**Background**

Small foundries running hot chamber die casting machines of 88 to 180 t still take castings out by hand and spray the die by hand. They need a floor-standing extractor with a spray head. It reaches between the open die halves, grips the sprue, pulls the casting off sideways, sprays both halves and drops the casting a quarter turn away.

**Goals**

- Payload 2 kg; sideways pull-off 637 N over at least 130 mm.
- Grip sprues of 12 to 30 mm and round stubs of 40 to 60 mm.
- Reach 1,350 mm from its own upright axis, and withdraw by at least 700 mm.
- Suit sprues 1,350 to 1,420 mm above the floor and die axes inclined by up to 8°. Both are set once per machine.
- Dry cycle of 10 s or less.
- Works cost below €6,000 without the control cabinet.

**Constraints**

- 200 a year.
- Supplies: 220 V, 50 Hz; air at 5 to 6 bar through G3/8; water-based release agent at 3 bar through G1/4. Floor anchors are M16.
- Heat, spray mist and metal flash; two shifts a day; routine service no more than once a week.
- It works inside the casting cell's interlocked fence. After an emergency stop it must stay where it is and keep hold of the casting. The die may close only once a casting is known to be out.
- Mass below 220 kg, for the customers' workshop cranes.
- The maker is a machine builder with its own fabrication and machining shop. Its longest milling travel is 900 mm, and €15,000 is available for tooling over the whole product.

# The design

**What a sideways pull does to a long arm**

The 637 N pull is modest; its lever is not. At the 1,350 mm the brief asks for, it twists the machine about its upright axis with 860 N m. My arm can run to 1,551 mm at its front buffer, so I design for 637 N × 1.551 m = 988 N m. Everything between the upright axis and the floor has to carry that.

A servo swivel that holds this torque needs a large reducer, which the cost aim won't bear. The swivel only travels between two places, so I use an air cylinder of 63 mm bore on a crank. Pulling at 5 bar, with its shortest lever of 61 mm, it gives 1,401 N × 0.061 m = 85 N m. Even for an inertia of 20 kg m² that reaches 60°/s in a quarter of a second. At the die end the crank rests on an M16 stop screw 92 mm off the axis, and the pull-off presses it there: 988 / 0.092 = 10.7 kN, or 68 N/mm² in the thread. The cylinder never sees the pull. Hydraulic absorbers meet hardened rollers on the crank at both ends of the swing.

The post turns in two 30212 taper roller bearings, about 99 mm apart at mid-width. The stop's push puts roughly 15 kN on the upper one, against a catalogue rating near 100 kN.

**Pulling without jamming**

The pull comes from a compact cylinder of 50 mm bore and 150 mm stroke, which pushes a cradle that carries two 30 mm shafts. A 40 mm bore would give 628 N at 5 bar, 9 N too little even before friction; this one gives 982 N. Its valve therefore has a regulator of its own, set at installation with a pull gauge so that the jaws pull 637 N and the loads here hold. I expect about 4 bar, or 785 N at the piston, on a level die axis, and some 0.6 bar more where the slide pulls up a slope of 8°. A tie-rod cylinder of this bore would strike the cradle; the compact body is 195 mm long and clears it by 36 mm. The cylinder sits at the post and the casting is 1.5 m away, so the bushes carry the whole yaw. There are four, 55 mm either side of the middle: 988 / (4 × 0.055) = 4.5 kN each. Plain bushes are cheaper, but at a friction of 0.1 they would resist with 1.8 kN, and the slide would jam. Even at 1,350 mm they would resist with 1.6 kN. I take sealed, self-aligning ball bushes rated 8.3 kN.

**Reach within 900 mm of milling**

A single sliding arm needs a rail seat as long as the stroke plus the guides: 700 + 230 = 930 mm. That is past our milling travel, and closer guides raise their loads. I split the stroke in two. A boom slides on a beam, and a forearm slides on the boom, driven by a second belt at twice the boom's travel. Each stage moves 447 mm between buffers, and the longest machined piece is 812 mm.

A 400 W servo with a 10:1 right-angle reducer drives the boom at 800 mm/s, so the jaws move at 1,600 mm/s. Counting the forearm four times, the belt moves an estimated 78 kg. Stopping within 23 mm takes 78 × 0.8² / (2 × 0.023) = 1,085 N, and the motor's peak gives 1,350 N. I estimate 1,500 N for the teeth of the 8 mm pitch belt. Belt tension of 900 N a run loads the reducer's shaft with 1,800 N, against 3,200 N allowed. The limit switches trip 30 mm before the buffers.

The forearm is 60 mm square aluminium tube with a 5 mm wall. Its worst section is at the screw holes of the front guide block: 637 N × 843 mm / 13,800 mm³ = 39 N/mm².

**Setting height and tilt once**

Both are set at installation, so motors would be wasted. A bought 2 t bottle jack stands inside the column and lifts a ground inner tube by 116 mm; 226 mm of tube stays engaged at the top. Four M16 screws in two rows at right angles then clamp it. To hold 988 N m at a friction of 0.15, at their tips and on the bore opposite, they need about 14 kN each. An M16 gives that easily, but it may dent the tube's 5.9 mm wall; the screw that guides the lift in a slot backs them up. The jack carries no working load.

The head tilts 10° each way on a 25 mm pin along the boom. The pull acts 397 mm above it, which makes 253 N m. Four M16 lock screws at 66 mm radius hold that with 6.4 kN each, at a friction of 0.15.

**Holding a hot sprue**

A 50 mm cylinder gives 982 N at 5 bar and closes two levers through crossing links. I estimate 1,140 N of grip on a 30 mm sprue and 960 N on a 60 mm stub, so the pull needs a grip coefficient of 0.56 and 0.66. Smooth pads can't give that. Mine are hardened C45 with sharp teeth, set as a vee. Their outer half takes stubs, and a rib on the inner half takes sprues.

A photoelectric switch looks along the jaws and is on only while a sprue or stub stands between them. The die is released only when it is on and the forearm is home. A broken lead therefore keeps the die open. The switch must also go off after each drop, or the next cycle is refused.

**Spraying on the way out**

Three nozzle units face each die half, on one drilled aluminium block beyond the jaws. A pilot air hose for the valves would be one more line through the arm, so the release agent opens them itself. The spring's 12 N on 188 mm² of piston is 0.64 bar plus seal friction, well under the 3 bar supply. The air can then blow the die dry with the valves shut. A needle in each unit meters the agent or shuts it off.

**Two hundred a year**

Castings would need patterns for many large pieces. The stand, swivel and tilt head are mostly laser-cut, sawn or turned steel, much of it welded, with critical seats finished after welding. The tooling money goes into four aluminium extrusions: beam, boom, slider and bush housing. They come with their bosses and rail pads and need milling only at seats, slots and openings. Aluminium and lightening windows keep the upper half light. Covers are bent 1.5 mm sheet.

Bearings, rails, cylinders, absorbers, motor, reducer, belts, solenoid valves and switches are bought.

**Lines, assembly and service**

Two conduits hang in a loop from the swivel bracket to the beam and take up the quarter turn. A cable chain lying on its side leads hoses and sensor leads to the forearm. On an emergency stop the motor brake holds the reach, pilot check blocks lock swivel and cross slide, and a bistable valve behind a check valve keeps the jaws shut.

The stand is welded and honed first, then takes jack and inner column. Swivel, head and cradle follow. Beam, boom and forearm are built on the bench, the first two with their endless belts already round the pulleys. The boom's cover, the chain and the hoses go on last. A lubricator oils the beam's four guide blocks; the forearm's two have grease nipples.

**Against the brief**

- Payload 2 kg: to be tested with the pull-off.
- Pull-off 637 N: met. At 5.0 bar the piston gives 982 N, which leaves 345 N for friction; at a friction of 0.003 the ball bushes take 54 N of that. Up a slope of 8° the weight that the slide moves, an estimated 80 kg, takes another 109 N, and 182 N is left for the seals. The regulator is set so that the jaws pull 637 N. Stroke: just met, 150 mm, of which an absorber brakes the last 20 mm.
- Sprues and stubs: to be tested. The 60 mm stub is the weak case.
- Reach: met, 1,491 mm at the limit switch. Withdrawal: 774 mm between switches, but the jaws stop at 717 mm, so from a sprue at 1,350 mm they withdraw only 633 mm: missed, against 700 mm. The beam must sit 67 mm further back on the cradle, on a sole lengthened to 879 mm, which still reaches 1,424 mm, or the buyer must agree to a column at least 1,417 mm from the sprue.
- Sprue height: met. Level, the jaws cover 1,332 to 1,448 mm; at 8° and the end of the cross stroke, 1,342 to 1,430 mm still remains.
- Inclination: met, 10°. Tilting by 8° also moves the jaws 55 mm sideways, so the column must be placed to suit.
- Dry cycle: to be tested; the moves add up to about 7 s.
- Supplies and anchors: met, with a 220 V motor, cylinders sized at 5 bar, inlets of G3/8 and G1/4, and 22 mm slots for the M16 anchors.
- Emergency stop: provided for, to be tested. Trapped air gives, so how far the swivel runs on from 60°/s has to be worked out.
- Die release: missed. If a sprue tears off, the switch still sees it while the casting stays in the die; a second sensor, for the casting itself, must be added.
- Mass: met on estimate. From the sizes I get 160 kg, and adding up the pieces nearer 184 kg; to be weighed.
- Heat, spray, flash and two shifts: to be tested. Ball bushes, post and guide blocks have seals or wipers. The bushes' life at 4.5 kN is still to be calculated.
- Weekly service: to be tested. The forearm's blocks rely on someone greasing them.
- Milling travel: met, 812 mm.
- Cost and tooling: not costed. Before release, the parts must be priced against €6,000 and the tooling against €15,000. Air on swivel and cross slide, the hand jack, the clamped tilt and welded plate serve the first; having only four profiles serves the second.

Two more weak spots remain: how far the clamp screws dent the inner tube is to be tested, and the boom's belt is open from below, so the machine depends on the cell's fence. Setting and greasing bring hands near it, so a bent sheet guard closes the places where it runs onto each of its two pulleys. The guard stands between the belt's runs, on the idler's slide, which covers the belt there from below. The rest of the belt stays open, and its clamp on the beam comes within 14 mm of the front guard, so hands go there only with power and air shut off.

design.py (build123d, millimetres) builds the pieces and their assembly, and ends with product, the parts list, where each made piece names the folder of its shop programs. Its other words: bodies: what moves as one, the first standing still; joins: how the copies of a body hold; joints: a tree, each at 0 in the pose drawn; stops: copies that meet at the end of a range; loops: pins that close a linkage; couples: gears, screws, belts and cables; followers: pushed along until they touch; springs: their two ends; cables: drawn only; order: each copy with the way it comes from, and how far; show: about six seconds of the product at work; stands: false if it is held, hung or bolted down; mounted: what a wall, door or bench holds; yearly: how many are made in a year; spec: the ratings, loads, sizes and flows of such a product; drives: what moves each axis; tools: tool points with their payload; unit: two parts of one bought reducer or screw. Part 1 of 6:

FILE: design.py
"""Floor-standing extractor with spray head for hot chamber die casting machines of 88 to 180 t."""

import math
from collections import namedtuple
from functools import cache

from build123d import *


X, Y, Z = Vector(1, 0, 0), Vector(0, 1, 0), Vector(0, 0, 1)
UP = (Align.CENTER, Align.CENTER, Align.MIN)
SIDES = (-1, 1)

# ---------------------------------------------------------------- threads and holes
PITCH = {4: 0.7, 5: 0.8, 6: 1, 8: 1.25, 10: 1.5, 12: 1.75, 16: 2}  # ISO 261, coarse
CLEARANCE = {4: 4.5, 5: 5.5, 6: 6.6, 8: 9, 10: 11, 12: 13.5, 16: 17.5}  # ISO 273, medium
COUNTERBORE = {5: 10, 6: 11, 8: 14, 10: 18, 12: 20}
G_1_8, G_1_4, G_3_8 = (9.73, 0.907), (13.16, 1.337), (16.66, 1.337)  # ISO 228: diameter, pitch
LEAD_IN = 0.5
DRILL_POINT = 118
CUTTER_R, POCKET_R = 6, 12  # inside corners
SKIM = 0.5  # what the mill takes off an extrusion's seats

Hole = namedtuple("Hole", "kind at way d depth through pitch thread sink_d sink flat", defaults=(0, 0, 0, 0, False))


def grid(xs, ys, zs):
    """Every point with one of these x, y and z."""
    xs, ys, zs = (v if isinstance(v, (tuple, list)) else (v,) for v in (xs, ys, zs))
    return [Vector(x, y, z) for x in xs for y in ys for z in zs]


def about(centre, offset):
    return centre - offset, centre + offset


def row(first, pitch, count):
    return [first + k * pitch for k in range(count)]


def polar(radius, angle, z=0):
    return Vector(radius * math.cos(math.radians(angle)), radius * math.sin(math.radians(angle)), z)


def circle_of(radius, count, first, z):
    return [polar(radius, a, z) for a in row(first, 360 / count, count)]


def clear(size, points, way, depth, sink=0):
    """Through holes for screws of this size, counterbored by sink."""
    return [Hole("drill", p, way, CLEARANCE[size], depth, True, sink_d=COUNTERBORE[size] if sink else 0, sink=sink) for p in points]


def drilled(d, points, way, depth, through=True):
    return [Hole("drill", p, way, d, depth, through) for p in points]


def reamed(d, points, way, depth, through=True):
    """Reamed holes with a lead-in: H7, or undersize for a pressed pin."""
    return [Hole("fit", p, way, d, depth, through, flat=True) for p in points]


def tapped(size, points, way, thread, through=False, pitch=0, depth=0, sink_d=0, sink=0, flat=False):
    """Tapped holes; blind ones are drilled three pitches deeper, or to depth."""
    pitch = pitch or PITCH[size]
    return [Hole("tap", p, way, size, depth or (thread if through else thread + 3 * pitch), through, pitch, thread, sink_d, sink, flat)
            for p in points]


def core_size(d, pitch):
    size = round(d - pitch + 0.001, 1)
    return size if size <= 13 else round(2 * size) / 2


def opposite(holes, depth):
    """Where these holes come out."""
    return [h.at + h.way * depth for h in holes]


# ---------------------------------------------------------------- stand (frame BASE)
BASE_ANGLE = -22.5
BASE_L, BASE_W, BASE_T, BASE_CORNER = 340, 270, 20, 8
ANCHOR_PITCH_L, ANCHOR_PITCH_W, ANCHOR_SLOT_L, ANCHOR_SLOT_W = 240, 216, 60, 22  # for M16 floor anchors
COLUMN_D, COLUMN_WALL, COLUMN_TOP = 160, 10, 535
WINDOW_Y, WINDOW_TOP = -37, 205  # the cut-away that the jack goes in by
GUSSET_T, GUSSET_TOP, GUSSET_NOSE, GUSSET_TOE = 15, 220, 10, 25
LONG_GUSSET_R, SHORT_GUSSET_R = 148, 130
INNER_TUBE, INNER_D, INNER_WALL, INNER_BOTTOM = 140, 139.8, 6, 193
HONED_D, HONED_BOTTOM = 140.3, 185  # the column is drawn cylinder tube with a bore of 140 H9, honed again after welding
INNER_TOP = 560
LIFT = 116  # the jack's stroke
CLAMP_ROWS = row(498, -57, 5)
CLAMP_SCREW_L, SIDE_SCREW_L = 50, 65
KEY_Z, KEY_SLOT_W, KEY_OVERRUN = 500, 12.2, 3
FOOT_T = 10
JACK_H, JACK_CASE, JACK_RAM, JACK_FOOT = 181, 58, 24, 16
JACK_BASE = ((-42, 53), (-73, 35))
JACK_PUMP, JACK_SOCKET_Z, JACK_RELEASE = (41, -2), 112, (24, -61)
FLANGE_Z, FLANGE_D, FLANGE_T, FLANGE_HUB_D = 571, 200, 18, 150
FLANGE_PCD, FLANGE_SCREWS, FLANGE_FIRST = 172, 6, -82.5
REGISTER_D, REGISTER_H = 155, 3

COLUMN_R = COLUMN_D / 2
CLAMP_HOLES = tapped(16, grid(0, -COLUMN_R, CLAMP_ROWS), Y, COLUMN_WALL + 1, True)
SIDE_HOLES = tapped(16, grid(-COLUMN_R, 0, CLAMP_ROWS[2:4]), X, COLUMN_WALL + 1, True)
KEY_HOLE = tapped(12, grid(0, COLUMN_R, KEY_Z), -Y, COLUMN_WALL + 1, True, sink_d=20, sink=1)

# ---------------------------------------------------------------- swivel (frame SWIVEL, z from the flange joint)
BRACKET_ANGLE, SWING = 22.5, 90
HOUSING_D, HOUSING_BORE, HOUSING_TOP, HOUSING_FLAT = 140, 100, 179, -64
HOUSING_PCD, HOUSING_SCREWS = 125, 8
TAPER_BORE, TAPER_D, TAPER_T, TAPER_B = 60, 110, 23.75, 22  # ISO 355, 30212
TAPER_C = 19
LOWER_SEAT, UPPER_SEAT, CUP_PRESS = 66, 141, 0.04
SEAL_D, SEAL_W = 80, 10  # DIN 3760
NUT_D, NUT_T, NUT_PITCH = 80, 11, 2  # DIN 981, KM12
POST_D, POST_BORE, POST_BOTTOM, POST_TOP = 90, 44, 27, 284
SPIGOT_D, SPIGOT_H, POST_HOLLOW = 80, 8, (72, 206)
CRANK_Z, CRANK_T, CRANK_BORE, CRANK_HUB_R = 182, 20, 84, 62
CRANK_ARM_W, CRANK_R, CRANK_ANGLE = 48, 86, 135
# The die lies at the far end of the swing. There the pull-off, 637 N at 1.55 m, presses the crank onto this screw with 11 kN.
STOP_Y, STOP_EDGE, STOP_L = -92, 18, 80
STRIKER_D, STRIKER_R, STRIKER_BOTTOM, STRIKER_L = 50, 101, 49, 84
# Each striker is a hardened roller, so it presses its absorber along the rod and rolls across the cap.
Bearing = namedtuple("Bearing", "bore race d w")
STRIKER_BEARING, STRIKER_BORE, BALL_PRESS = Bearing(20, 27, 42, 12), 38, 0.015  # bearing 6004
STRIKER_POST_D, STRIKER_SHOULDER, STRIKER_THREAD, STRIKER_WASHER_T = 38, (25, 2), 23, 6
YOKE_T, YOKE_LOBE_R, YOKE_WAIST, YOKE_RISER = 20, 30, 44, 34
YOKE_PAD, ABSORBER_Z = (72, 144), 80
ABSORBER_Y = 96  # the middle of the roller's path across the cap, from 90.5 to 101
SENSOR_Z = 124
BRACKET_T, BRACKET_END, BRACKET_STEP, BRACKET_ZS = 8, -410, -281, (58, 183, 312)
# A rib under the cylinder takes its push, 1870 N at 61 mm beside the plate, into the yoke.
STIFFENER_W, STIFFENER_Z, STIFFENER_END, STIFFENER_LAND = 46, 168, -350, 3
LUG_T, LUG_W, LUG_NOSE_R = 15, 104, 26
TRUNNION_X, TRUNNION_D, TRUNNION_SPAN = -340, 25, 100
LUG_BORE, BUSH_PRESS = 28, 0.06
RAM_Z, RAM_FRONT = 244, -175
EYE_BORE, EYE_BALL, EYE_W, EYE_L = 16, 28.6, 21, 64  # ISO 12240-4
JUNCTION_X, AIR_UNIT_X, SUPPLY_Z, SENSOR_HOLE_X = -362, -215, 120, -130
AGENT_X, AGENT_Z, CLIP_X, CLIP_Z = -290, 137, -305, 69

AirCylinder = namedtuple("AirCylinder", "bore stroke cap cap_l length ties tie_d collar collar_l rod shoulder thread thread_pitch thread_l port")
SWIVEL_RAM = AirCylinder(63, 125, 75, 40, 221, 56.5, 8, 45, 27, 20, 37, 16, 1.5, 32, G_3_8)
CROSS_RAM = AirCylinder(50, 150, 64, 16, 195, 46.5, 8, 16, 0, 16, 35, 12, 1.25, 24, G_1_8)  # compact, without a collar
Absorber = namedtuple("Absorber", "thread length stroke rod cap cap_l knob_l nut nut_t")
SWIVEL_ABSORBER = Absorber(36, 128, 50, 12, 26, 20, 22, 46, 15)
CROSS_ABSORBER = Absorber(25, 124, 25, 8, 18, 15, 25, 32, 10)
SWIVEL_ABSORBER_X, CROSS_ABSORBER_Y, SENSOR_TIP, SENSOR_L = -50, 190, -27, 70

CRANK_TOP, YOKE_BACK = CRANK_Z + CRANK_T, HOUSING_FLAT - YOKE_T
CRANK_PIN = polar(CRANK_R, CRANK_ANGLE, RAM_Z)
STOP_Z = CRANK_Z + CRANK_T / 2
STIFFENER_Y = (BRACKET_T / 2, BRACKET_T / 2 + STIFFENER_W)
LUG_ZS = (RAM_Z - TRUNNION_SPAN / 2 - LUG_T, RAM_Z + TRUNNION_SPAN / 2)
LOWER_CONE, UPPER_CONE = LOWER_SEAT - TAPER_T, UPPER_SEAT + TAPER_T
SWIVEL_PRESSED = SWIVEL_ABSORBER_X + SWIVEL_ABSORBER.stroke + SWIVEL_ABSORBER.cap_l + STRIKER_D / 2
FLANGE_HOLES = clear(10, circle_of(FLANGE_PCD / 2, FLANGE_SCREWS, FLANGE_FIRST, FLANGE_T), -Z, FLANGE_T)
HOUSING_HOLES = clear(8, circle_of(HOUSING_PCD / 2, HOUSING_SCREWS, 180 / HOUSING_SCREWS, REGISTER_H + 0.5), Z, FLANGE_T - REGISTER_H - 0.5, 8)
YOKE_HOLES = clear(10, grid(YOKE_BACK, about(0, 21), (80, 128)), X, YOKE_T)
LUG_HOLES = clear(8, grid(about(TRUNNION_X, 38), -BRACKET_T / 2, [z + LUG_T / 2 for z in LUG_ZS]), Y, BRACKET_T)
STRIKER_PLACES = [polar(STRIKER_R, a, STRIKER_BOTTOM) for a in (0, SWING)]
STRIKER_HOLES = clear(12, [Vector(p.X, p.Y, CRANK_TOP) for p in STRIKER_PLACES], -Z, CRANK_T, 9)
STRIKER_POST_Z = (0.5, CRANK_Z - STRIKER_BOTTOM)  # it ends short of the lower bearing's face, so that the washer clamps the inner rings
JUNCTION_EARS, AIR_UNIT_EARS = [(-22, 47), (-22, -47)], [(-40, 20), (40, -20)]
AGENT_EARS, CLIP_EARS = [(-18, 0), (18, 0)], [(21, 0)]
EAR_T = 4
SUPPLY_UNITS = {"Junction box": (JUNCTION_EARS, JUNCTION_X, SUPPLY_Z), "Air unit": (AIR_UNIT_EARS, AIR_UNIT_X, SUPPLY_Z),
                "Agent inlet": (AGENT_EARS, AGENT_X, AGENT_Z), "Conduit clip": (CLIP_EARS, CLIP_X, CLIP_Z)}

# ---------------------------------------------------------------- tilt head (frame HEAD, z from the tilt axis)
TILT_Z, TILT = 935, 10
BLOCK_X, BLOCK_Y, BLOCK_TOP, BLOCK_POCKET = 49, 55, 22, (60, 90, 62)
BLOCK_LEAD_IN, FACING, BLOCK_HOLLOW = 2, 1, (54, 32)
PIVOT_D, LOCK_Y, LOCK_Z, LOCK_SLOT_W = 25, 33, -57, 17
CHEEK_T, CHEEK_PLAY, CHEEK_Y, CHEEK_CHAMFER = 14, 0.1, 95, (30, 32)
CHEEK_SEAT = (70, 10)  # half the width of the face that is milled after welding, and its run-out
RIB_T, RIB_Y, RIB_LEG, RIB_LAND = 12, 67, 80, 6
SADDLE_X, SADDLE_Y, SADDLE_Z, SADDLE_T = 170, 95, 35, 15
SADDLE_WINDOW, SADDLE_SEAT = (52, 112, 76), 1
SHAFT_Z, SHAFT_X, SHAFT_D, CROSS = 1041, 120, 30, 150
BUSH_D, BUSH_L, BUSH_Y = 47, 68, 55  # ISO 10285
HOUSE_W, HOUSE_L, HOUSE_FOOT, HOUSE_CROWN = 100, 80, 16, 31
HOUSE_CHAMFER, HOUSE_SCREWS = 15, (40, 32)
CROSS_RAM_Z, MOUNT_Y, MOUNT_T, MOUNT_W = 95, 66, 15, 80
MOUNT_TOP = 130

BLOCK_BOTTOM, SADDLE_TOP = FLANGE_Z + POST_TOP - TILT_Z, SADDLE_Z + SADDLE_T
CHEEK_IN, CHEEK_OUT = BLOCK_X + CHEEK_PLAY, BLOCK_X + CHEEK_PLAY + CHEEK_T
HOUSE_SEAT, SEAT_X = TILT_Z + SADDLE_TOP - SADDLE_SEAT - SHAFT_Z, SHAFT_X - HOUSE_W / 2
BUSH_PLACES = grid(about(0, SHAFT_X), about(0, BUSH_Y), SHAFT_Z - TILT_Z)
HOUSE_FEET = grid(about(0, HOUSE_SCREWS[0]), about(0, HOUSE_SCREWS[1]), HOUSE_SEAT)
BUSH_HOLES = clear(8, [Vector((p + q).X, (p + q).Y, SADDLE_Z) for p in BUSH_PLACES for q in HOUSE_FEET], Z, SADDLE_T - SADDLE_SEAT)
MOUNT_HOLES = clear(8, grid(about(0, 33), MOUNT_Y + MOUNT_T / 2, SADDLE_Z), Z, SADDLE_T)
REED_ZS = (-CROSS_RAM.cap_l - 16, CROSS_RAM.cap_l + 16 - CROSS_RAM.length)
CROSS_RAM_HOLES = clear(8, grid(about(0, CROSS_RAM.ties / 2), MOUNT_Y + MOUNT_T, about(CROSS_RAM_Z, CROSS_RAM.ties / 2)), -Y, MOUNT_T)

# ---------------------------------------------------------------- cradle (frame CRADLE, z from the shafts)
CRADLE_X, CRADLE_Y, CRADLE_TOP = 200, 255, 42
SIDE_T, SIDE_BOTTOM = 15, -96
END_T, END_BOTTOM = 20, -46
END_POCKET_Y, END_POCKET_Z, END_POCKET_T = (80, 208), (-33, 25), 12  # lightening pockets, under the lids
CROSS_ABSORBER_Z, SPARE_HOLE_X, SPARE_HOLE_D = -64, 57, 14
CAP_D, CAP_T, CAP_BOSS_D, CAP_BOSS_H = 72, 8, 28, 3
CAP_RECESS, CAP_PCD = 3, 56
SHEET_T, SHEET_R, LID_Y = 1.5, 1.5, 108
LID_HOSE, LID_HOSE_D = (53, 215), 40
ANGLE_L, ANGLE_H, ANGLE_T, ANGLE_Y = 100, 80, 12, 48
WEB_T = 8
FLOAT_D, FLOAT_L = 32, 56

CRADLE_IN, END_MID = CRADLE_Y - SIDE_T, CRADLE_X - END_T / 2
CROSS_JOINT_Z = TILT_Z + CROSS_RAM_Z - SHAFT_Z
SIDE_SCREW_HOLES = clear(8, grid(about(0, END_MID), -CRADLE_Y, (22, -28)), Y, SIDE_T, 8.5)
CAP_HOLES = clear(6, circle_of(CAP_PCD / 2, 4, 0, CAP_T), -Z, CAP_T)
LID_HOLES = clear(5, grid(about(0, END_MID), (-117, -176, -228), CRADLE_TOP + SHEET_T), -Z, SHEET_T)
ANGLE_BACK_HOLES = clear(8, grid(CRADLE_X + ANGLE_T, about(0, 22), (8, -22)), -X, ANGLE_T)
ANGLE_TOP_HOLES = clear(8, grid((250, 283), about(0, 22), CRADLE_TOP - ANGLE_T), Z, ANGLE_T)
FLOAT_HOLE = clear(12, grid(0, -CRADLE_Y, CROSS_JOINT_Z), Y, SIDE_T)

# ---------------------------------------------------------------- beam (frame BEAM, z from the top of the sole)
SOLE_T, SOLE_Y, SOLE_TAIL = 20, 50, -482
GUARD_Y, GUARD_T, GUARD_TOP = -53.5, 2, 151  # sole and core leave the slider two slots too narrow for a finger
CORE_X, CORE_Y, CORE_H = (-425, 316), (-26, 80), 140
CORE_NEAR, CORE_FLOOR, CORE_WALL, CORE_BOSS = 8, 9, 5, 20
CORE_WEB, CORE_RECESS = -13, (34, 113)  # between the rails the near wall stands back, to make room for the belt
SOLE_WINDOWS, SOLE_WINDOW_W = ((-385, -297), (-240, -140), (-100, 0), (40, 140), (180, 236)), 60
BEAM_END_T, BEAM_H, BEAM_FACE, BEAM_LIP = 20, 149, -82, 17
HOOD_END, HOOD_BOTTOM, HOOD_TAB = -601, -7, -330
VENT_X, VENT_L, VENT_W, VENT_ZS = -517, 100, 3, row(28, 22, 4)
RAIL_L, RAIL_W, RAIL_H, RAIL_PITCH = 720, 20, 17.5, 60  # size 20
RAIL_HOLES, RAIL_SINK, RAIL_GROOVE = 12, 8.5, 1
GROOVE_SPAN = (-RAIL_W / 2, RAIL_W / 2 + 0.5)  # milled; the rail stands on the lower shoulder
GUIDE_H, GUIDE_W, GUIDE_L, GUIDE_BODY_L = 30, 44, 77.5, 50.5
GUIDE_GAP, GUIDE_SCREWS, NIPPLE_H = 4.6, (36, 32), 23.5
BEAM_RAIL_X, BEAM_RAIL_ZS = -45, (24, 126)
# A belt with its pulleys and its toothed plate. Back and land are heights off the pitch line, and tooth is the height off the land; the land and tooth lie inside it.
Belt = namedtuple("Belt", "pitch width back land tooth teeth pulley_w flange_d clamp_l clamp_w clamp_t screw screws")
# The beam's belt moves 78 kg, the forearm counted four times: 1080 N in a stop, 1350 N at the motor's peak. Its teeth take 1500 N.
HTD_8M = Belt(8, 25, 1.53, 0.69, 3.38, 20, 30, 55, 64, 40, 10, 5, (24, 15.5))
HTD_5M = Belt(5, 15, 1.17, 0.57, 2.06, 30, 20, 51, 55, 28, 8, 4, (20, 10))  # the boom's, which moves the forearm alone
PULLEY_FLANGE_T, PULLEY_RECESS = 1.5, (22, 1.5)
IDLER_BEARING = Bearing(12, 17.1, 28, 8)  # bearing 6001
SPACER_D, SPACER_FOOT_D = 16, 22
AXLE_HEX, AXLE_HEAD, AXLE_THREAD = 18, 2.5, 18
DRIVE_X, BEAM_BELT_C, BELT_Y, BELT_Z = -377, 656, -40, 75
# The belt is set to 900 N a run. The pulley sits against the shaft's shoulder, where the reducer's taper roller bearings take 3200 N.
REDUCER_FRAME, REDUCER_RATIO, REDUCER_SPIGOT, REDUCER_PCD = 70, 10, (60, 19), 75
REDUCER_SHAFT, REDUCER_SHOULDER = (16, 28), (30, 20)
FRAME, REDUCER_HEAD, REDUCER_DEPTH, REDUCER_NECK = 60, 20, 53, 62
MOTOR_SHAFT, MOTOR_SPIGOT, MOTOR_PCD = 14, 50, 70  # 400 W servo face
STATOR_L, BRAKE_L = 84, 36
ENCODER_L = 30
DRIVE_NOTCH, MOTOR_NOTCH = 72, 66
TENSION_X, TENSION_Y, TENSION_Z, TENSION_SCREW = (233, 298), 25, (50, 100), (2, 87)
TAKE_UP = 5
HOLDER_T, HOLDER_SCREW_X, HOLDER_POCKET = 12, 9, (29.5, 67)
ANCHOR_X, ANCHOR_Y, ANCHOR_Z = 207, (-27, -23, 3), (154, 160)
SWITCH_L, SWITCH_GAP, HOME_SWITCH_Y = 40, 1.5, 44
BUFFER_Y, BUFFER_Z, BUFFER_L, STANDOFF_L = -61.5, 112, 12, 40
# From 800 mm/s the drive stops the arm in 23 mm, so the limit switches trip this far before the buffers.
OVERTRAVEL, HOME_TRIP = 30, 12.5
TRAY_X, TRAY_Y, TRAY_T = (-420, -240), (56, 180, 248), 2
TERMINAL_X, MANIFOLD_X, SERVICE_Z, HAND_HOLE = -268, -120, 68, 40
TERMINAL_EARS, MANIFOLD_EARS = [(-52, 25), (52, -25)], [(-68, -25), (68, 25)]
HOOD_HOSE = (-475, 22)
CONDUIT_X, CONDUIT_YS, CONDUIT_D, HOSE_WAY_Z = -464, (3, 35), 21, 24

BEAM_Z = SHAFT_Z + CRADLE_TOP + SOLE_T
BEAM_X = (CORE_X[0] - BEAM_END_T, CORE_X[1] + BEAM_END_T)
BEAM_IN, CORE_IN, RAIL_SEAT = BEAM_FACE + SHEET_T, CORE_WEB + CORE_NEAR, CORE_Y[0] + RAIL_GROOVE
PITCH_R = {belt: belt.teeth * belt.pitch / (2 * math.pi) for belt in (HTD_8M, HTD_5M)}
IDLER_X, MOTOR_Y, MOTOR_X = DRIVE_X + BEAM_BELT_C, CORE_IN + REDUCER_DEPTH, DRIVE_X - REDUCER_NECK
RAIL_XS = row(-RAIL_PITCH * (RAIL_HOLES - 1) / 2, RAIL_PITCH, RAIL_HOLES)
CORE_CORNERS = ((CORE_Y[0] + CORE_BOSS / 2, CORE_Y[1] - CORE_BOSS / 2), (CORE_BOSS / 2, CORE_H - CORE_BOSS / 2))
SOLE_HOLES = clear(8, grid(row(-400, 140, 6), (2, 38), -SOLE_T), Z, SOLE_T, 9)
NOSE_HOLES = clear(8, grid(BEAM_X[1], *CORE_CORNERS), -X, BEAM_END_T, 8.5)
TAIL_HOLES = clear(8, grid(BEAM_X[0], *CORE_CORNERS), X, BEAM_END_T, 8.5)
BEAM_COVER_HOLES = clear(6, grid((BEAM_X[0] + BEAM_END_T / 2, BEAM_X[1] - BEAM_END_T / 2), BEAM_FACE, row(23, 51, 3)), Y, SHEET_T)
HOOD_TOP_HOLES = clear(5, grid(BEAM_X[0] + BEAM_END_T / 2, (-45, 28), CORE_H + SHEET_T), -Z, SHEET_T)
HOOD_SIDE_HOLES = clear(5, grid((BEAM_X[0] + BEAM_END_T / 2, HOOD_TAB - 20), CORE_Y[1] + SHEET_T, (28, 116)), -Y, SHEET_T)
REDUCER_HOLES = clear(5, [Vector(DRIVE_X + p.X, CORE_WEB, BELT_Z + p.Y) for p in circle_of(REDUCER_PCD / 2, 4, 45, 0)], Y, CORE_NEAR)
TENSION_LOCKS = grid(TENSION_X[0] + 9, CORE_WEB, about(BELT_Z, 11))
TENSION_SLOTS = [(IDLER_X, BELT_Z, SPACER_FOOT_D + 1), *((p.X, p.Z, CLEARANCE[6]) for p in TENSION_LOCKS)]
TENSION_HOLE = clear(8, grid(BEAM_X[1], *TENSION_SCREW), -X, BEAM_END_T)
TRAY_HOLES = clear(6, grid(row(TRAY_X[0] + 30, 60, 3), CORE_Y[1] - CORE_BOSS / 2, CORE_H + TRAY_T), -Z, TRAY_T)
PLATE_HOLES = {belt: clear(belt.screw, grid(about(0, belt.screws[0]), belt.land + belt.clamp_t, about(0, belt.screws[1])), -Y, belt.clamp_t)
               for belt in PITCH_R}

# ---------------------------------------------------------------- carriage (frame BEAM) and boom (frame BOOM, z from the top of the carriage)
CARRIAGE_X, CARRIAGE_L, CARRIAGE_Z, CARRIAGE_FACE = -221, 230, (-18, 174), -104
CARRIAGE_T = 15
CARRIAGE_POCKET_L, CARRIAGE_POCKET_Z, CARRIAGE_POCKET_T = 200, (8, 124), 9  # in its back
SLIDER_WEB, SLIDER_TOP_T, SLIDER_RIB, SLIDER_CHANNEL = 13, 20, (-17, -1), (45, 105)
SLIDER_CHANNEL_Y = -59.5
SLIDER_NECK_Y, SLIDER_NECKS = -63.5, ((-1, 4), (146, 154))  # where it passes the cover's lips
BOOM_X, BOOM_Y, BOOM_H, BOOM_WALL = (-425, 350), (CARRIAGE_FACE, -28.5), 100, 4
BOOM_FLOOR, BOOM_BOSS, BOOM_PAD = 8, (14, 24), 10
BOOM_END_T, BOOM_BAR = 12, (35, -21, 15)
SHROUD_X, SHROUD_FAR = (-437, 416), 124
NOSE_Y, NOSE_LIP = -36, 10
SIGHT_SLOT = (317, 24, 18, 9)
ARM_Y, ARM_Z, BOOM_RAIL_X = 30, 1332, -15
BOOM_BELT_C, BOOM_BELT_Y, IDLER_LIFT = 715, 5, 2
SLIDE_L, SLIDE_Y, SLIDE_T, SLIDE_SLOTS = 54, (-100, 35), 15, (-82, -60)  # wide enough to cover the belt from below
SLIDE_JACKS, SLIDE_STEP, SLIDE_STEP_Y = (-48, 17), 3, -26  # the step keeps the axle's head clear of the forearm
BELT_GUARD_W, BELT_GUARD_TOP, BELT_GUARD_LIP = 38, 21.5, 10  # it fits between the belt's runs and under the forearm
CHAIN_W, CHAIN_T, CHAIN_LINK, CHAIN_TURN = 48, 26, 30, 30
CHAIN_PLATE, CHAIN_PIN, CHAIN_BAR, CHAIN_PLAY = 2, 8, (16, 2.5), 0.2
CHAIN_START = Vector(-290, 216)  # the pin on the tray
CHAIN_FIXED, CHAIN_BACK, CHAIN_STRAIGHT = 14, 2, 10  # links before the bend, hinged after it, and never bent
CHAIN_END_L, CHAIN_END_EARS, CHAIN_END_SCREWS = 45, 22, (23, 37)
CHAIN_WAY = (84, 28, 82)
SHELF_X, SHELF_Y, SHELF_LIPS = (-423, 105), 83, (16, 5)  # the chain's moving run slides on it
STOP_BLOCK_L, STOP_BLOCK_Y, STOP_BLOCK_Z, ARM_BUFFER_Y = 45, -6, (81, 99), -16
OILER_Y, OILER_Z, OILER_EARS = 25, 65, [(-47, -18), (47, 18)]
OIL_D, OIL_Y, OIL_XS, OIL_WAY = 4, -59.3, row(-343, -6, 4), (14, 36)
OIL_FRONT_Y, OIL_CROSS_X = -75, -214
TUBE_GUIDE_X, TUBE_GUIDE_Y, TUBE_GUIDE_T = (-367, -337), (-80, -52), 15

BOOM_Z, SLIDER_BACK, SLIDER_FRONT = BEAM_Z + CARRIAGE_Z[1], RAIL_SEAT - GUIDE_H, CARRIAGE_FACE + CARRIAGE_T
ARM_H, BOOM_SEAT = ARM_Z - BOOM_Z, BOOM_Y[1] - RAIL_GROOVE
CARRIAGE_ENDS = about(CARRIAGE_X, CARRIAGE_L / 2)
REACH = (round(CORE_X[0] + STANDOFF_L + BUFFER_L - CARRIAGE_ENDS[0]), round(CORE_X[1] - BUFFER_L - CARRIAGE_ENDS[1]))  # from buffer to buffer
HOLDER_X, HOLDER_Y, BEAM_RUN_Z = about(CARRIAGE_X, HTD_8M.clamp_l / 2), about(BELT_Y, HTD_8M.clamp_w / 2), BELT_Z - PITCH_R[HTD_8M]
SWITCH_XS = (HOLDER_X[0] + REACH[0] + OVERTRAVEL, HOLDER_X[0] + HOME_TRIP, HOLDER_X[1] + REACH[1] - OVERTRAVEL)
SWITCH_TIP, SWITCH_Z = HOLDER_Y[1] + SWITCH_GAP, BEAM_RUN_Z + HTD_8M.land + HTD_8M.clamp_t / 2
BOOM_BELT_X = BOOM_X[0] + SLIDE_L / 2  # the rear slide is screwed hard against the tail plate
CHAIN_BEND = 180 // CHAIN_TURN
CHAIN_HEADINGS = [180] * CHAIN_FIXED + row(180 + CHAIN_TURN, CHAIN_TURN, CHAIN_BEND) + [360] * CHAIN_BACK
CHAIN_PINS = [sum((polar(CHAIN_LINK, a) for a in CHAIN_HEADINGS[:k]), CHAIN_START + Z * (ARM_Z - BEAM_Z)) for k in range(len(CHAIN_HEADINGS))]
CHAIN_END = CHAIN_PINS[-1] + X * CHAIN_LINK * CHAIN_STRAIGHT
TRAY_DECK, SHELF_Z = ARM_Z - BEAM_Z - CHAIN_W / 2 - CHAIN_PLAY, ARM_H - CHAIN_W / 2 - CHAIN_PLAY
CHAIN_END_HOLES = clear(5, grid(CHAIN_START.X + CHAIN_LINK, about(CHAIN_START.Y, CHAIN_END_EARS), TRAY_DECK + EAR_T), -Z, EAR_T + TRAY_T)
GUIDE_XS = about(CARRIAGE_X, (CARRIAGE_L - GUIDE_L) / 2)
GUIDE_GRID = grid(about(0, GUIDE_SCREWS[0] / 2), 0, about(0, GUIDE_SCREWS[1] / 2))
SLIDER_HOLES = clear(5, [p + q for p in grid(GUIDE_XS, SLIDER_BACK - SLIDER_WEB, BEAM_RAIL_ZS) for q in GUIDE_GRID], Y, SLIDER_WEB, 6.5)
CARRIAGE_HOLES = clear(8, grid(row(CARRIAGE_X - 85.5, 57, 4), CARRIAGE_FACE, (sum(SLIDER_RIB) / 2, CARRIAGE_Z[1] - 12)), Y, CARRIAGE_T, 8.5)
BOOM_FOOT_HOLES = clear(8, grid(row(CARRIAGE_X - 102, 68, 4), SLIDER_BACK - SLIDER_WEB / 2, BOOM_FLOOR), -Z, BOOM_FLOOR)
BOOM_DOWELS = grid(about(CARRIAGE_X, 70), SLIDER_BACK - SLIDER_WEB / 2, 0)
DOWEL_SLOT = (10, 8.05)  # the rear dowel places the boom, and the front one, in this slot, only aims it
BOOM_CORNERS = ((BOOM_Y[0] + BOOM_BOSS[0] / 2, BOOM_Y[1] - BOOM_BOSS[0] / 2), (BOOM_BOSS[1] - 7, BOOM_H - 9))
BOOM_NOSE_HOLES = clear(6, grid(BOOM_X[1] + BOOM_END_T, *BOOM_CORNERS), -X, BOOM_END_T)
BOOM_TAIL_HOLES = clear(6, grid(BOOM_X[0] - BOOM_END_T, *BOOM_CORNERS), X, BOOM_END_T)
JACK_Z = -(SLIDE_T + SLIDE_STEP) / 2
JACK_HOLES = clear(6, grid(BOOM_X[1] + BOOM_END_T, SLIDE_JACKS, JACK_Z), -X, BOOM_END_T)
REAR_SLIDE_HOLES = clear(6, grid(BOOM_X[0] - BOOM_END_T, SLIDE_JACKS, JACK_Z), X, BOOM_END_T)
BELT_GUARD_HOLES = clear(6, grid(SLIDE_L / 2 + SHEET_T, about(0, SLIDE_JACKS[1] - BOOM_BELT_Y), JACK_Z), -X, SHEET_T)
SHROUD_HOLES = clear(6, [p for p in grid(row(CARRIAGE_X - 96, 96, 3), CARRIAGE_FACE - SHEET_T, row(17, 33, 3))
                         if (p.X, p.Z) != (CARRIAGE_X, BOOM_H / 2)], Y, SHEET_T)
SHROUD_TOP_HOLES = clear(5, grid(row(-380, 340, 3), BOOM_CORNERS[0][1], BOOM_H + SHEET_T), -Z, SHEET_T)
SHELF_HOLES = clear(5, grid(row(-390, 230, 3), SHROUD_FAR, SHELF_Z - SHELF_LIPS[0] + 6), -Y, 2 * SHEET_T)
BOOM_IDLERS = grid((BOOM_BELT_X, BOOM_BELT_X + BOOM_BELT_C), BOOM_BELT_Y, 0)
BOOM_BELT_Z, BOOM_RUNS = IDLER_LIFT + HTD_5M.pulley_w / 2 - SLIDE_STEP, about(BOOM_BELT_Y, PITCH_R[HTD_5M])
ANCHOR_HOLES = clear(6, grid(about(ANCHOR_X, HOLDER_SCREW_X), -14, ANCHOR_Z[1]), -Z, ANCHOR_Z[1] - CORE_H)
HOLDER_TOP, ANCHOR_FACE = BEAM_RUN_Z - HTD_8M.back, BOOM_RUNS[0] - HTD_5M.back
CARRIAGE_HOLDER_HOLES = clear(6, grid(about(CARRIAGE_X, HOLDER_SCREW_X), SLIDER_BACK - SLIDER_WEB, HOLDER_TOP - HOLDER_T / 2), Y,
                              HOLDER_Y[0] - SLIDER_BACK + SLIDER_WEB)
DOG_L = 40
DOG_X = BOOM_X[0] + STANDOFF_L + BUFFER_L - REACH[0]
STOP_BLOCK_X, ARM_BUFFER_Z = DOG_X + DOG_L + REACH[1] + BUFFER_L, sum(STOP_BLOCK_Z) / 2
STOP_BLOCK_HOLES = clear(6, grid(row(STOP_BLOCK_X + 22, 15, 2), STOP_BLOCK_Y, ARM_BUFFER_Z), -Y, STOP_BLOCK_Y - BOOM_Y[1], 6.5)
TUBE_GUIDE_HOLES = clear(5, grid(about(sum(TUBE_GUIDE_X) / 2, 7.5), TUBE_GUIDE_Y[0] + 8, -TUBE_GUIDE_T), Z, TUBE_GUIDE_T, 5.5)

# ---------------------------------------------------------------- forearm and gripper (frame ARM, on the forearm's axis)
ARM_W, ARM_WALL, ARM_X, ARM_GUIDES = 60, 5, (-350, 462), (-290, -130)
ARM_GROOVE = (0.5, GUIDE_W + 0.1, -80)  # depth, width and end of the milled seat of the guide blocks
ARM_CLAMP_X, ARM_HOLDER = -248, (20, 32)
DOG_Y, DOG_T = (-55, 90), 12
HOSE_WINDOW, TRIM_T, TRIM_LIP = (48, 40), 2, (3, 1.5)
HOSE_IN_X, HOSE_SIDE_X, HOSE_OUT_X = -216, 354, 427
HOSE_GUIDE_L, HOSE_GUIDE_T, HOSE_GUIDE_Z, HOSE_GUIDE_SCREWS = 84, 30, (-17, 23), 34
HOSE_GUIDE_WAY, HOSE_GUIDE_RELIEF = (40, (-13, 17)), (56, 2)
GUARD_X, GUARD_NEAR, GUARD_FLARE, SKIRT_Z = 416, -34, 15, -25
SEAM_X, WRIST_COVER_END, WRIST_COVER_CORNER = 500, 689, 8
WRIST_Y, WRIST_H, WRIST_END, WRIST_CHAMFER = (-35, 40), 65, 702, 1.5
WRIST_NOSE, WRIST_STRIP, WRIST_RELIEF_Y = (14, 15), (503, -27.5), -25
TONGUE_X, TONGUE_Y, TONGUE_W, TONGUE_SCREWS = 396, (15, 24.7), 34, (408, 448)
TONGUE_LEAD_IN = 2
GRIP_X, GRIP_Y, GRIP_L, GRIP_W, GRIP_TIES = 478, 5, 75, 64, 46.5  # compact cylinder
GRIP_BORE, GRIP_ROD, GRIP_SHOULDER, GRIP_STROKE = 50, 16, 8, 30
GRIP_PORT, GRIP_PISTON = 8.2, (15, 15)
GRIP_SPACER_T, GRIP_SPACER_BORE = 12, 22  # it slides back along the rod, and so bares the rod's flats for a spanner
SLEEVE_D, SLEEVE_BUSH = 20, (23, 15)
FORK_X, FORK_GAPS = (603, 677), (37, 26.4)
LEVER_T, LEVER_SLOT, LEVER_BUSH = 24, 7, (14, 9, 20, 1)
PIVOT_X, PIVOT_Z, LEVER_PIN, LEVER_EYE = 690, 11, (12, 60), 21
TAIL_X, TAIL_Z, TAIL_EYE, TAIL_SLOT_X = 664, 25, 13, 672.5
LINK_L, LINK_W, LINK_T, LINK_PIN, LINK_BUSH = 52, 12, 6, (6, 35), 8
LINK_PLAY, LINK_PRESS, SMALL_PRESS, BUSH_PLAY = 0.25, 0.02, 0.04, 0.04
LEVER_PIN_D, LINK_PIN_D = 11.98, 5.99  # within f7, so that they run in ISO 3547 bushes that are pressed into H7
CROSSHEAD_BACK, CROSSHEAD_L, CROSSHEAD_Z, HEAD_INSIDE = 634, 22, 25, 12
CROSSHEAD_FLOOR, CROSSHEAD_POCKET_Z = 647, -8  # the slot is deeper only round the link's eye, which leaves the stud 13 of thread
JAW_X, SHUT_D = 731, 35  # the tips of the empty jaws shut to this circle, for stubs of 40 to 60
VEE, PAD_T, PAD_SPAN, PAD_L = 25, 6, (-5, 13), 60
SPRUE_D, SPRUE_RIB = 10, (10, 30)  # behind the tips a rib on each pad, so wide and long, shuts to this circle, for sprues of 12 to 35
FINGER_T, FINGER_R, FINGER_END, FINGER_TIP = 6, 12, -86, 17
TOOTH_PITCH, TOOTH_DEPTH, TOOTH_ANGLE = 2.5, 2.1, 60  # sharp and hardened, they bite into the hot stub
PART_SENSOR_FACE, PART_SENSOR_L, PART_SENSOR_OUTLET = 22, 62, 58  # the casting sensor looks along the jaws' axis from behind
SENSOR_BAR_X, SENSOR_BAR_W, SENSOR_BAR_T, SENSOR_BAR_SCREWS = (630, 743), 20, 6, (636.5, 647.5)
LEAD_D, LEAD_CLIP = 3, (10, 7, 9, 1.5)  # the clip's width, its loop, from screw to lead, its foot
PIPE_D, PIPE_BORE, PIPE_X, PIPE_Y = 14, 8, (590, 822), 50
PIPE_ZS, PIPE_THREAD = (23, -18), 32
PIPE_CLAMP_X, PIPE_CLAMP_Y, PIPE_CLAMP_Z, PIPE_PLAY = (610, 680), 63, (-30, 35), 0.5

HALF, WRIST_TOP, WRIST_FAR = ARM_W / 2, WRIST_H / 2, WRIST_Y[1]
GRIP_FACE, LEVER_Y = GRIP_X + GRIP_L, about(GRIP_Y, LEVER_T / 2)
WRIST_X, ROD_END_X = GRIP_FACE + GRIP_SPACER_T, GRIP_FACE + GRIP_SHOULDER + GRIP_STROKE
CROSSHEAD_X = TAIL_X - math.sqrt(LINK_L**2 - (TAIL_Z + CROSSHEAD_Z) ** 2)
ARM_HOLDER_Y = BOOM_RUNS[1] + HTD_5M.back - ARM_Y
ARM_GUIDE_HOLES = clear(5, [p + q for p in grid(ARM_GUIDES, ARM_WALL - HALF, 0) for q in GUIDE_GRID], -Y, ARM_WALL - ARM_GROOVE[0])
ARM_HOLDER_HOLES = clear(6, grid(about(ARM_CLAMP_X, HOLDER_SCREW_X), ARM_HOLDER_Y + ARM_HOLDER[0] / 2, ARM_WALL - HALF), -Z, ARM_WALL)
DOG_HOLES = clear(6, grid(about(DOG_X + DOG_L / 2, 10), about(0, 15), HALF - ARM_WALL), Z, ARM_WALL)
CHAIN_HOLES = clear(5, grid([CHAIN_END.X + x for x in CHAIN_END_SCREWS], CHAIN_END.Y - ARM_Y, HALF + DOG_T), -Z, DOG_T, 5.5)
TONGUE_HOLES = [h for s in SIDES for h in clear(8, grid(TONGUE_SCREWS, s * HALF, 0), -Y * s, ARM_WALL)]
GRIP_HOLES = clear(6, grid(ARM_X[1], about(GRIP_Y, GRIP_TIES / 2), about(0, GRIP_TIES / 2)), X, GRIP_X - ARM_X[1], 7)
GUARD_HOLES = clear(5, grid((ARM_X[1] + GRIP_X) / 2, about(GRIP_Y, 12), WRIST_TOP + SHEET_T), -Z, SHEET_T)
WRIST_COVER_HOLES = clear(5, grid(511, WRIST_Y[0] - SHEET_T, -3), Y, SHEET_T) + clear(5, grid((596, 645), 32, WRIST_TOP + SHEET_T), -Z, SHEET_T)
COVER_EDGE_HOLE = clear(4, grid(515, -31, WRIST_TOP + SHEET_T), -Z, SHEET_T)
LEVER_SET_HOLES = tapped(5, grid(WRIST_END, 28, about(0, PIVOT_Z)), -X, WRIST_END - PIVOT_X - LEVER_PIN[0] / 2 + 1, True)
PIPE_CLAMP_HOLES = clear(8, grid((622, 662), PIPE_CLAMP_Y, sum(PIPE_ZS) / 2), -Y, PIPE_CLAMP_Y - WRIST_FAR, 9)
PIPE_SET_HOLES = tapped(6, grid((620, 670), PIPE_CLAMP_Y, PIPE_ZS), -Y, PIPE_CLAMP_Y - PIPE_Y - 4, True)
SENSOR_BAR_Y = PIPE_CLAMP_Y + SENSOR_BAR_T
SENSOR_BAR_HOLES = clear(5, grid(SENSOR_BAR_SCREWS, SENSOR_BAR_Y, 0), -Y, SENSOR_BAR_T)
LEAD_CLIPS = [Vector(690, SENSOR_BAR_Y, -2), Vector(573, WRIST_FAR, -5)]  # their screws
HOSE_GUIDE_HOLES = clear(5, grid(about(HOSE_IN_X, HOSE_GUIDE_SCREWS), HALF + HOSE_GUIDE_T, sum(HOSE_GUIDE_Z) / 2), -Y, HOSE_GUIDE_T, 5.5)
FLANKS = [(Vector(s * math.sin(math.radians(VEE)), 0, math.cos(math.radians(VEE))),
           Vector(s * math.cos(math.radians(VEE)), 0, -math.sin(math.radians(VEE)))) for s in SIDES]
PAD_Y, PAD_SCREW_YS, PAD_MIDDLE, ROOT_SCREW_S = FINGER_END + PAD_L / 2, about(0, 18), sum(PAD_SPAN) / 2, 7
RIB_FACE, RIB_SPAN, RIB_START = (SPRUE_D - SHUT_D) / 2, about(PAD_MIDDLE, SPRUE_RIB[0] / 2), PAD_L / 2 - SPRUE_RIB[1]
FINGER_IN, FINGER_OUT = SHUT_D / 2 + PAD_T, SHUT_D / 2 + PAD_T + FINGER_T
# Each row of teeth: its face, its span and its grooves. The row at the tip stops short of the rib, to clear the cutter.
SERRATIONS = [(0, PAD_SPAN, row((TOOTH_PITCH - PAD_L) / 2, TOOTH_PITCH, round((PAD_L - SPRUE_RIB[1]) / TOOTH_PITCH) - 2)),
              (RIB_FACE, RIB_SPAN, row(RIB_START + TOOTH_PITCH / 2, TOOTH_PITCH, round(SPRUE_RIB[1] / TOOTH_PITCH)))]
PAD_HOLES, ROOT_HOLES = ([h for out, along in FLANKS for h in clear(6, [out * FINGER_OUT + along * s + Y * y for y in ys], -out, FINGER_T)]
                         for s, ys in ((PAD_MIDDLE, [PAD_Y + y - GRIP_Y for y in PAD_SCREW_YS]), (ROOT_SCREW_S, [0])))

# ---------------------------------------------------------------- spray head (frame SPRAY, on the block's face)
SPRAY_AT, SPRAY_X, SPRAY_T, SPRAY_H = (843, 60, 1323), (-35, 35), 40, 178
MODULE_W, MODULE_T, MODULE_ZS = 50, 26, row(-58, 58, 3)
GASKET_T, GASKET_SQUEEZE = 1, 0.15
ATOMISER, BLOWER, NEEDLE, MODULE_SCREWS = (4, 12), (-12, -10), (-13, 12), [(-21, 20), (19, -18)]
AIR_GALLERY, AGENT_GALLERY, PORT_D = (-12, 9.5), (5, SPRAY_T / 2), 3
AIR_LINK_Z, AIR_FEED_D = 29, 8  # the drilling that joins the two air galleries, and the one that feeds it
CLEANING_ZS = (44, 17, -62)
# The release agent enters above the piston and lifts it by its own pressure, whatever the air does. It leaves the seat by a channel in the
# body's back, passes the needle that meters it, and crosses to the tip. The air has its own channel to the air cap.
VALVE_Y, PISTON_D, VALVE_THREAD = 15, 16, 18
STEM_D, STEM_BORE, CHAMBER_TOP = 4, 6, -3
SEAT_Z, VALVE_LIFT = 1, 2
CAP_POCKET = 9
PISTON_BOTTOM, SPRING_D, SPRING_WIRE, SPRING_L = -16, 11, 1, 12
SPRING_FREE, SPRING_COILS = 19, 5  # it shuts the valve with 12 N: 0.8 bar cracks it, and 1 bar lifts it fully
PISTON_RING = (13, -10)  # bore and height of the 1.5 mm O-ring, which stays 3 inside its bore at full lift
AGENT_IN, AGENT_OUT, AIR_IN, AIR_OUT = (ATOMISER[0], -4), (ATOMISER[0], 5), (-10, 18), (ATOMISER[0], 18)  # on the body's back
CHANNEL, ORIFICE_D, GASKET_PORT = 3, 2, 3.5

CHANNELS, MODULE_PORTS = [(AGENT_OUT, NEEDLE), (AIR_IN, AIR_OUT)], [AIR_IN, (NEEDLE[0], BLOWER[1]), AGENT_IN]
MODULE_HOLES = clear(4, [Vector(x, 0, z) for x, z in MODULE_SCREWS], Y, MODULE_T)
PLUG_HOLES = tapped(4, grid(-MODULE_W / 2, VALVE_Y + 1, NEEDLE[1]), X, 5, depth=MODULE_W / 2 + ATOMISER[0] - 1)
PIPE_INLETS = grid(SPRAY_X[0], ARM_Y + PIPE_Y - SPRAY_AT[1], [ARM_Z + z - SPRAY_AT[2] for z in PIPE_ZS])
GALLERIES = [AIR_GALLERY, (AIR_GALLERY[0], SPRAY_T - AIR_GALLERY[1]), AGENT_GALLERY]
GALLERY_HOLES = [h for s in SIDES
                 for h in tapped(10, [Vector(x, y, s * SPRAY_H / 2) for x, y in GALLERIES], -Z * s, 10, pitch=1, depth=SPRAY_H / 2 + 1)]
GALLERY_HOLES += tapped(10, grid(AIR_GALLERY[0], SPRAY_T, AIR_LINK_Z), -Y, 10, pitch=1, depth=SPRAY_T - AIR_GALLERY[1])
GALLERY_HOLES += tapped(10, grid(SPRAY_X[1], AGENT_GALLERY[1], CLEANING_ZS), -X, 10, pitch=1, depth=SPRAY_X[1] - AGENT_GALLERY[0])

# ---------------------------------------------------------------- frames and places
BASE = Rot(0, 0, BASE_ANGLE)
SWIVEL = Pos(0, 0, FLANGE_Z) * Rot(0, 0, BRACKET_ANGLE)
HEAD, CRADLE, BEAM, BOOM = (Pos(0, 0, z) for z in (TILT_Z, SHAFT_Z, BEAM_Z, BOOM_Z))
ARM, SPRAY = Pos(0, ARM_Y, ARM_Z), Pos(*SPRAY_AT)
BOTH_WAYS = [Rot(0, 0, 0), Rot(0, 0, 180)]


def on(point, z_dir, x_dir=None):
    """The place of a piece whose origin lies at point and whose z points along z_dir."""
    return Plane(origin=point, z_dir=z_dir, x_dir=x_dir).location


def spot(frame, point):
    return (frame * Pos(Vector(point))).position


def heading(frame, way):
    return spot(frame, way) - frame.position


def seats(holes, *frames, lift=0):
    """Where the screws of these holes bear."""
    return [f * on(h.at + h.way * (h.sink - lift), -h.way) for f in frames for h in holes]

def ears(points, x, y, z):
    return [Vector(x + dx, y, z + dz) for dx, dz in points]


CAP_PLACES = [t * on((x, -CRADLE_Y, 0), -Y, X) for t in BOTH_WAYS for x in about(0, SHAFT_X)]
SWIVEL_RAM_AT = SWIVEL * on((RAM_FRONT, CRANK_PIN.Y, RAM_Z), X, -Z)
CROSS_RAM_AT = HEAD * on((0, MOUNT_Y, CROSS_RAM_Z), Y, Z)
SWIVEL_ABSORBERS = [SWIVEL * on((SWIVEL_ABSORBER_X, s * ABSORBER_Y, ABSORBER_Z), X, Y) for s in SIDES]
CROSS_ABSORBERS = [CRADLE * t * on((0, -CROSS_ABSORBER_Y, CROSS_ABSORBER_Z), Y, X) for t in BOTH_WAYS]
REDUCER_AT = BEAM * on((DRIVE_X, CORE_IN, BELT_Z), -Y, X)
MOTOR_AT = BEAM * on((MOTOR_X, MOTOR_Y, BELT_Z), X, Y)
RAIL_PLACES = [*(BEAM * on((BEAM_RAIL_X, RAIL_SEAT, z), -Y, X) for z in BEAM_RAIL_ZS), BOOM * on((BOOM_RAIL_X, BOOM_SEAT, ARM_H), Y, X)]
IDLERS = [BEAM * on((IDLER_X, BELT_Y, BELT_Z), -Y, X), *(BOOM * Pos(p + Z * BOOM_BELT_Z) for p in BOOM_IDLERS)]
CLAMPS = [on((CARRIAGE_X, BELT_Y, BEAM_RUN_Z), -Y, X), Pos(ANCHOR_X, BOOM_RUNS[0], CARRIAGE_Z[1] + BOOM_BELT_Z),
          on((ARM_CLAMP_X, BOOM_RUNS[1] - ARM_Y, BOOM_BELT_Z - ARM_H), -Z, X)]
CLAMP_PLACES = [f * c for f, c in zip((BEAM, BEAM, ARM), CLAMPS)]
GRIP_AT = ARM * on((GRIP_X, GRIP_Y, 0), X, Y)
JAWS = [ARM * Pos(JAW_X, GRIP_Y, 0) * Rot(a, 0, 0) for a in (0, 180)]
FINGER_PLACES = [ARM * Pos(JAW_X, GRIP_Y, 0) * Rot(0, a, 0) for a in (0, 180)]
# Three modules face each half of the die
SPRAY_FACES = [Pos(0, y, z) * Rot(a, 0, 0) for y, a in ((0, 0), (SPRAY_T, 180)) for z in MODULE_ZS]
MODULES = [face * Pos(0, GASKET_SQUEEZE - MODULE_T - GASKET_T, 0) for face in SPRAY_FACES]
VALVES = [SPRAY * m * Pos(ATOMISER[0], VALVE_Y, 0) for m in MODULES]
OILER_ON = Pos(SHROUD_X[0], OILER_Y, OILER_Z) * Rot(0, 0, 90)
HOME_SWITCH = Vector(ARM_CLAMP_X, HOME_SWITCH_Y, ARM_Z - BEAM_Z - HALF - ARM_HOLDER[1] - SWITCH_GAP)
SUPPLY_FEET = [p for points, x, z in SUPPLY_UNITS.values() for p in ears(points, x, BRACKET_T / 2, z)]
SERVICE_FEET = [p for points, x in ((TERMINAL_EARS, TERMINAL_X), (MANIFOLD_EARS, MANIFOLD_X)) for p in ears(points, x, CORE_Y[1], SERVICE_Z)]


def clamp_taps(belt, clamp, depth, through=False):
    """The threads for a toothed plate's screws, in the face that backs the belt."""
    return tapped(belt.screw, [spot(clamp, (h.at.X, -belt.back, h.at.Z)) for h in PLATE_HOLES[belt]], heading(clamp, -Y), depth, through)


def module_seat(face):
    """Screw holes, air ports and the release agent's port under one module."""
    screws, ports = ([spot(face, (x, 0, z)) for x, z in places] for places in (MODULE_SCREWS, MODULE_PORTS))
    way = heading(face, Y)
    return [*tapped(4, screws, way, 10.5, depth=12), *drilled(PORT_D, ports[:2], way, AIR_GALLERY[1], False),
            *drilled(PORT_D, ports[2:], way, AGENT_GALLERY[1] - 2, False)]


def turned_points(points):
    return [spot(t, p) for t in BOTH_WAYS for p in points]


def side_plate_holes(extra):
    return [*SIDE_SCREW_HOLES, *extra, *reamed(SHAFT_D, grid(about(0, SHAFT_X), -CRADLE_Y, 0), Y, SIDE_T),
            *tapped(6, [spot(c, p) for c in CAP_PLACES[:2] for p in opposite(CAP_HOLES, CAP_T)], Y, SIDE_T, True),
            *tapped(CROSS_ABSORBER.thread, grid(0, -CRADLE_Y, CROSS_ABSORBER_Z), Y, SIDE_T, True, 1.5)]


# Every drilled, tapped and reamed hole, by piece.
HOLES = {
    "Outer column": CLAMP_HOLES + SIDE_HOLES + KEY_HOLE,
    "Column flange": tapped(10, opposite(FLANGE_HOLES, FLANGE_T), -Z, FLANGE_T, True),
    "Housing flange": FLANGE_HOLES + HOUSING_HOLES,
    "Swivel housing": tapped(8, opposite(HOUSING_HOLES, HOUSING_HOLES[0].depth), Z, 16) + tapped(10, opposite(YOKE_HOLES, YOKE_T), X, 23, True),
    "Crank": [*STRIKER_HOLES, *tapped(EYE_BORE, grid(CRANK_PIN.X, CRANK_PIN.Y, CRANK_TOP), -Z, CRANK_T, True),
              *drilled(17, [polar(FLANGE_PCD / 2, FLANGE_FIRST + 180, CRANK_TOP)], -Z, CRANK_T)],
    "Yoke": [*YOKE_HOLES, *tapped(16, grid(YOKE_BACK, STOP_Y, STOP_Z), X, YOKE_T, True),
             *tapped(SWIVEL_ABSORBER.thread, grid(YOKE_BACK, about(0, ABSORBER_Y), ABSORBER_Z), X, YOKE_T, True, 1.5),
             *tapped(12, grid(YOKE_BACK, about(0, STRIKER_R), SENSOR_Z), X, YOKE_T, True, 1)],
    "Swivel bracket": LUG_HOLES + drilled(12, grid(SENSOR_HOLE_X, -BRACKET_T / 2, SENSOR_Z), Y, BRACKET_T)
    + tapped(5, SUPPLY_FEET, -Y, BRACKET_T, True),
    "Trunnion lug": reamed(LUG_BORE, grid(0, CRANK_PIN.Y, LUG_T), -Z, LUG_T)
    + tapped(8, grid(sorted({h.at.X - TRUNNION_X for h in LUG_HOLES}), BRACKET_T / 2, LUG_T / 2), Y, 20),
    "Tilt block": [*reamed(PIVOT_D, grid(BLOCK_X, 0, 0), -X, 2 * BLOCK_X),
                   *(h for s in SIDES for h in tapped(16, grid(s * BLOCK_X, about(0, LOCK_Y), LOCK_Z), -X * s, 26))],
    "Cheek": reamed(PIVOT_D, grid(CHEEK_OUT, 0, 0), -X, CHEEK_T),
    "Saddle": BUSH_HOLES + MOUNT_HOLES,
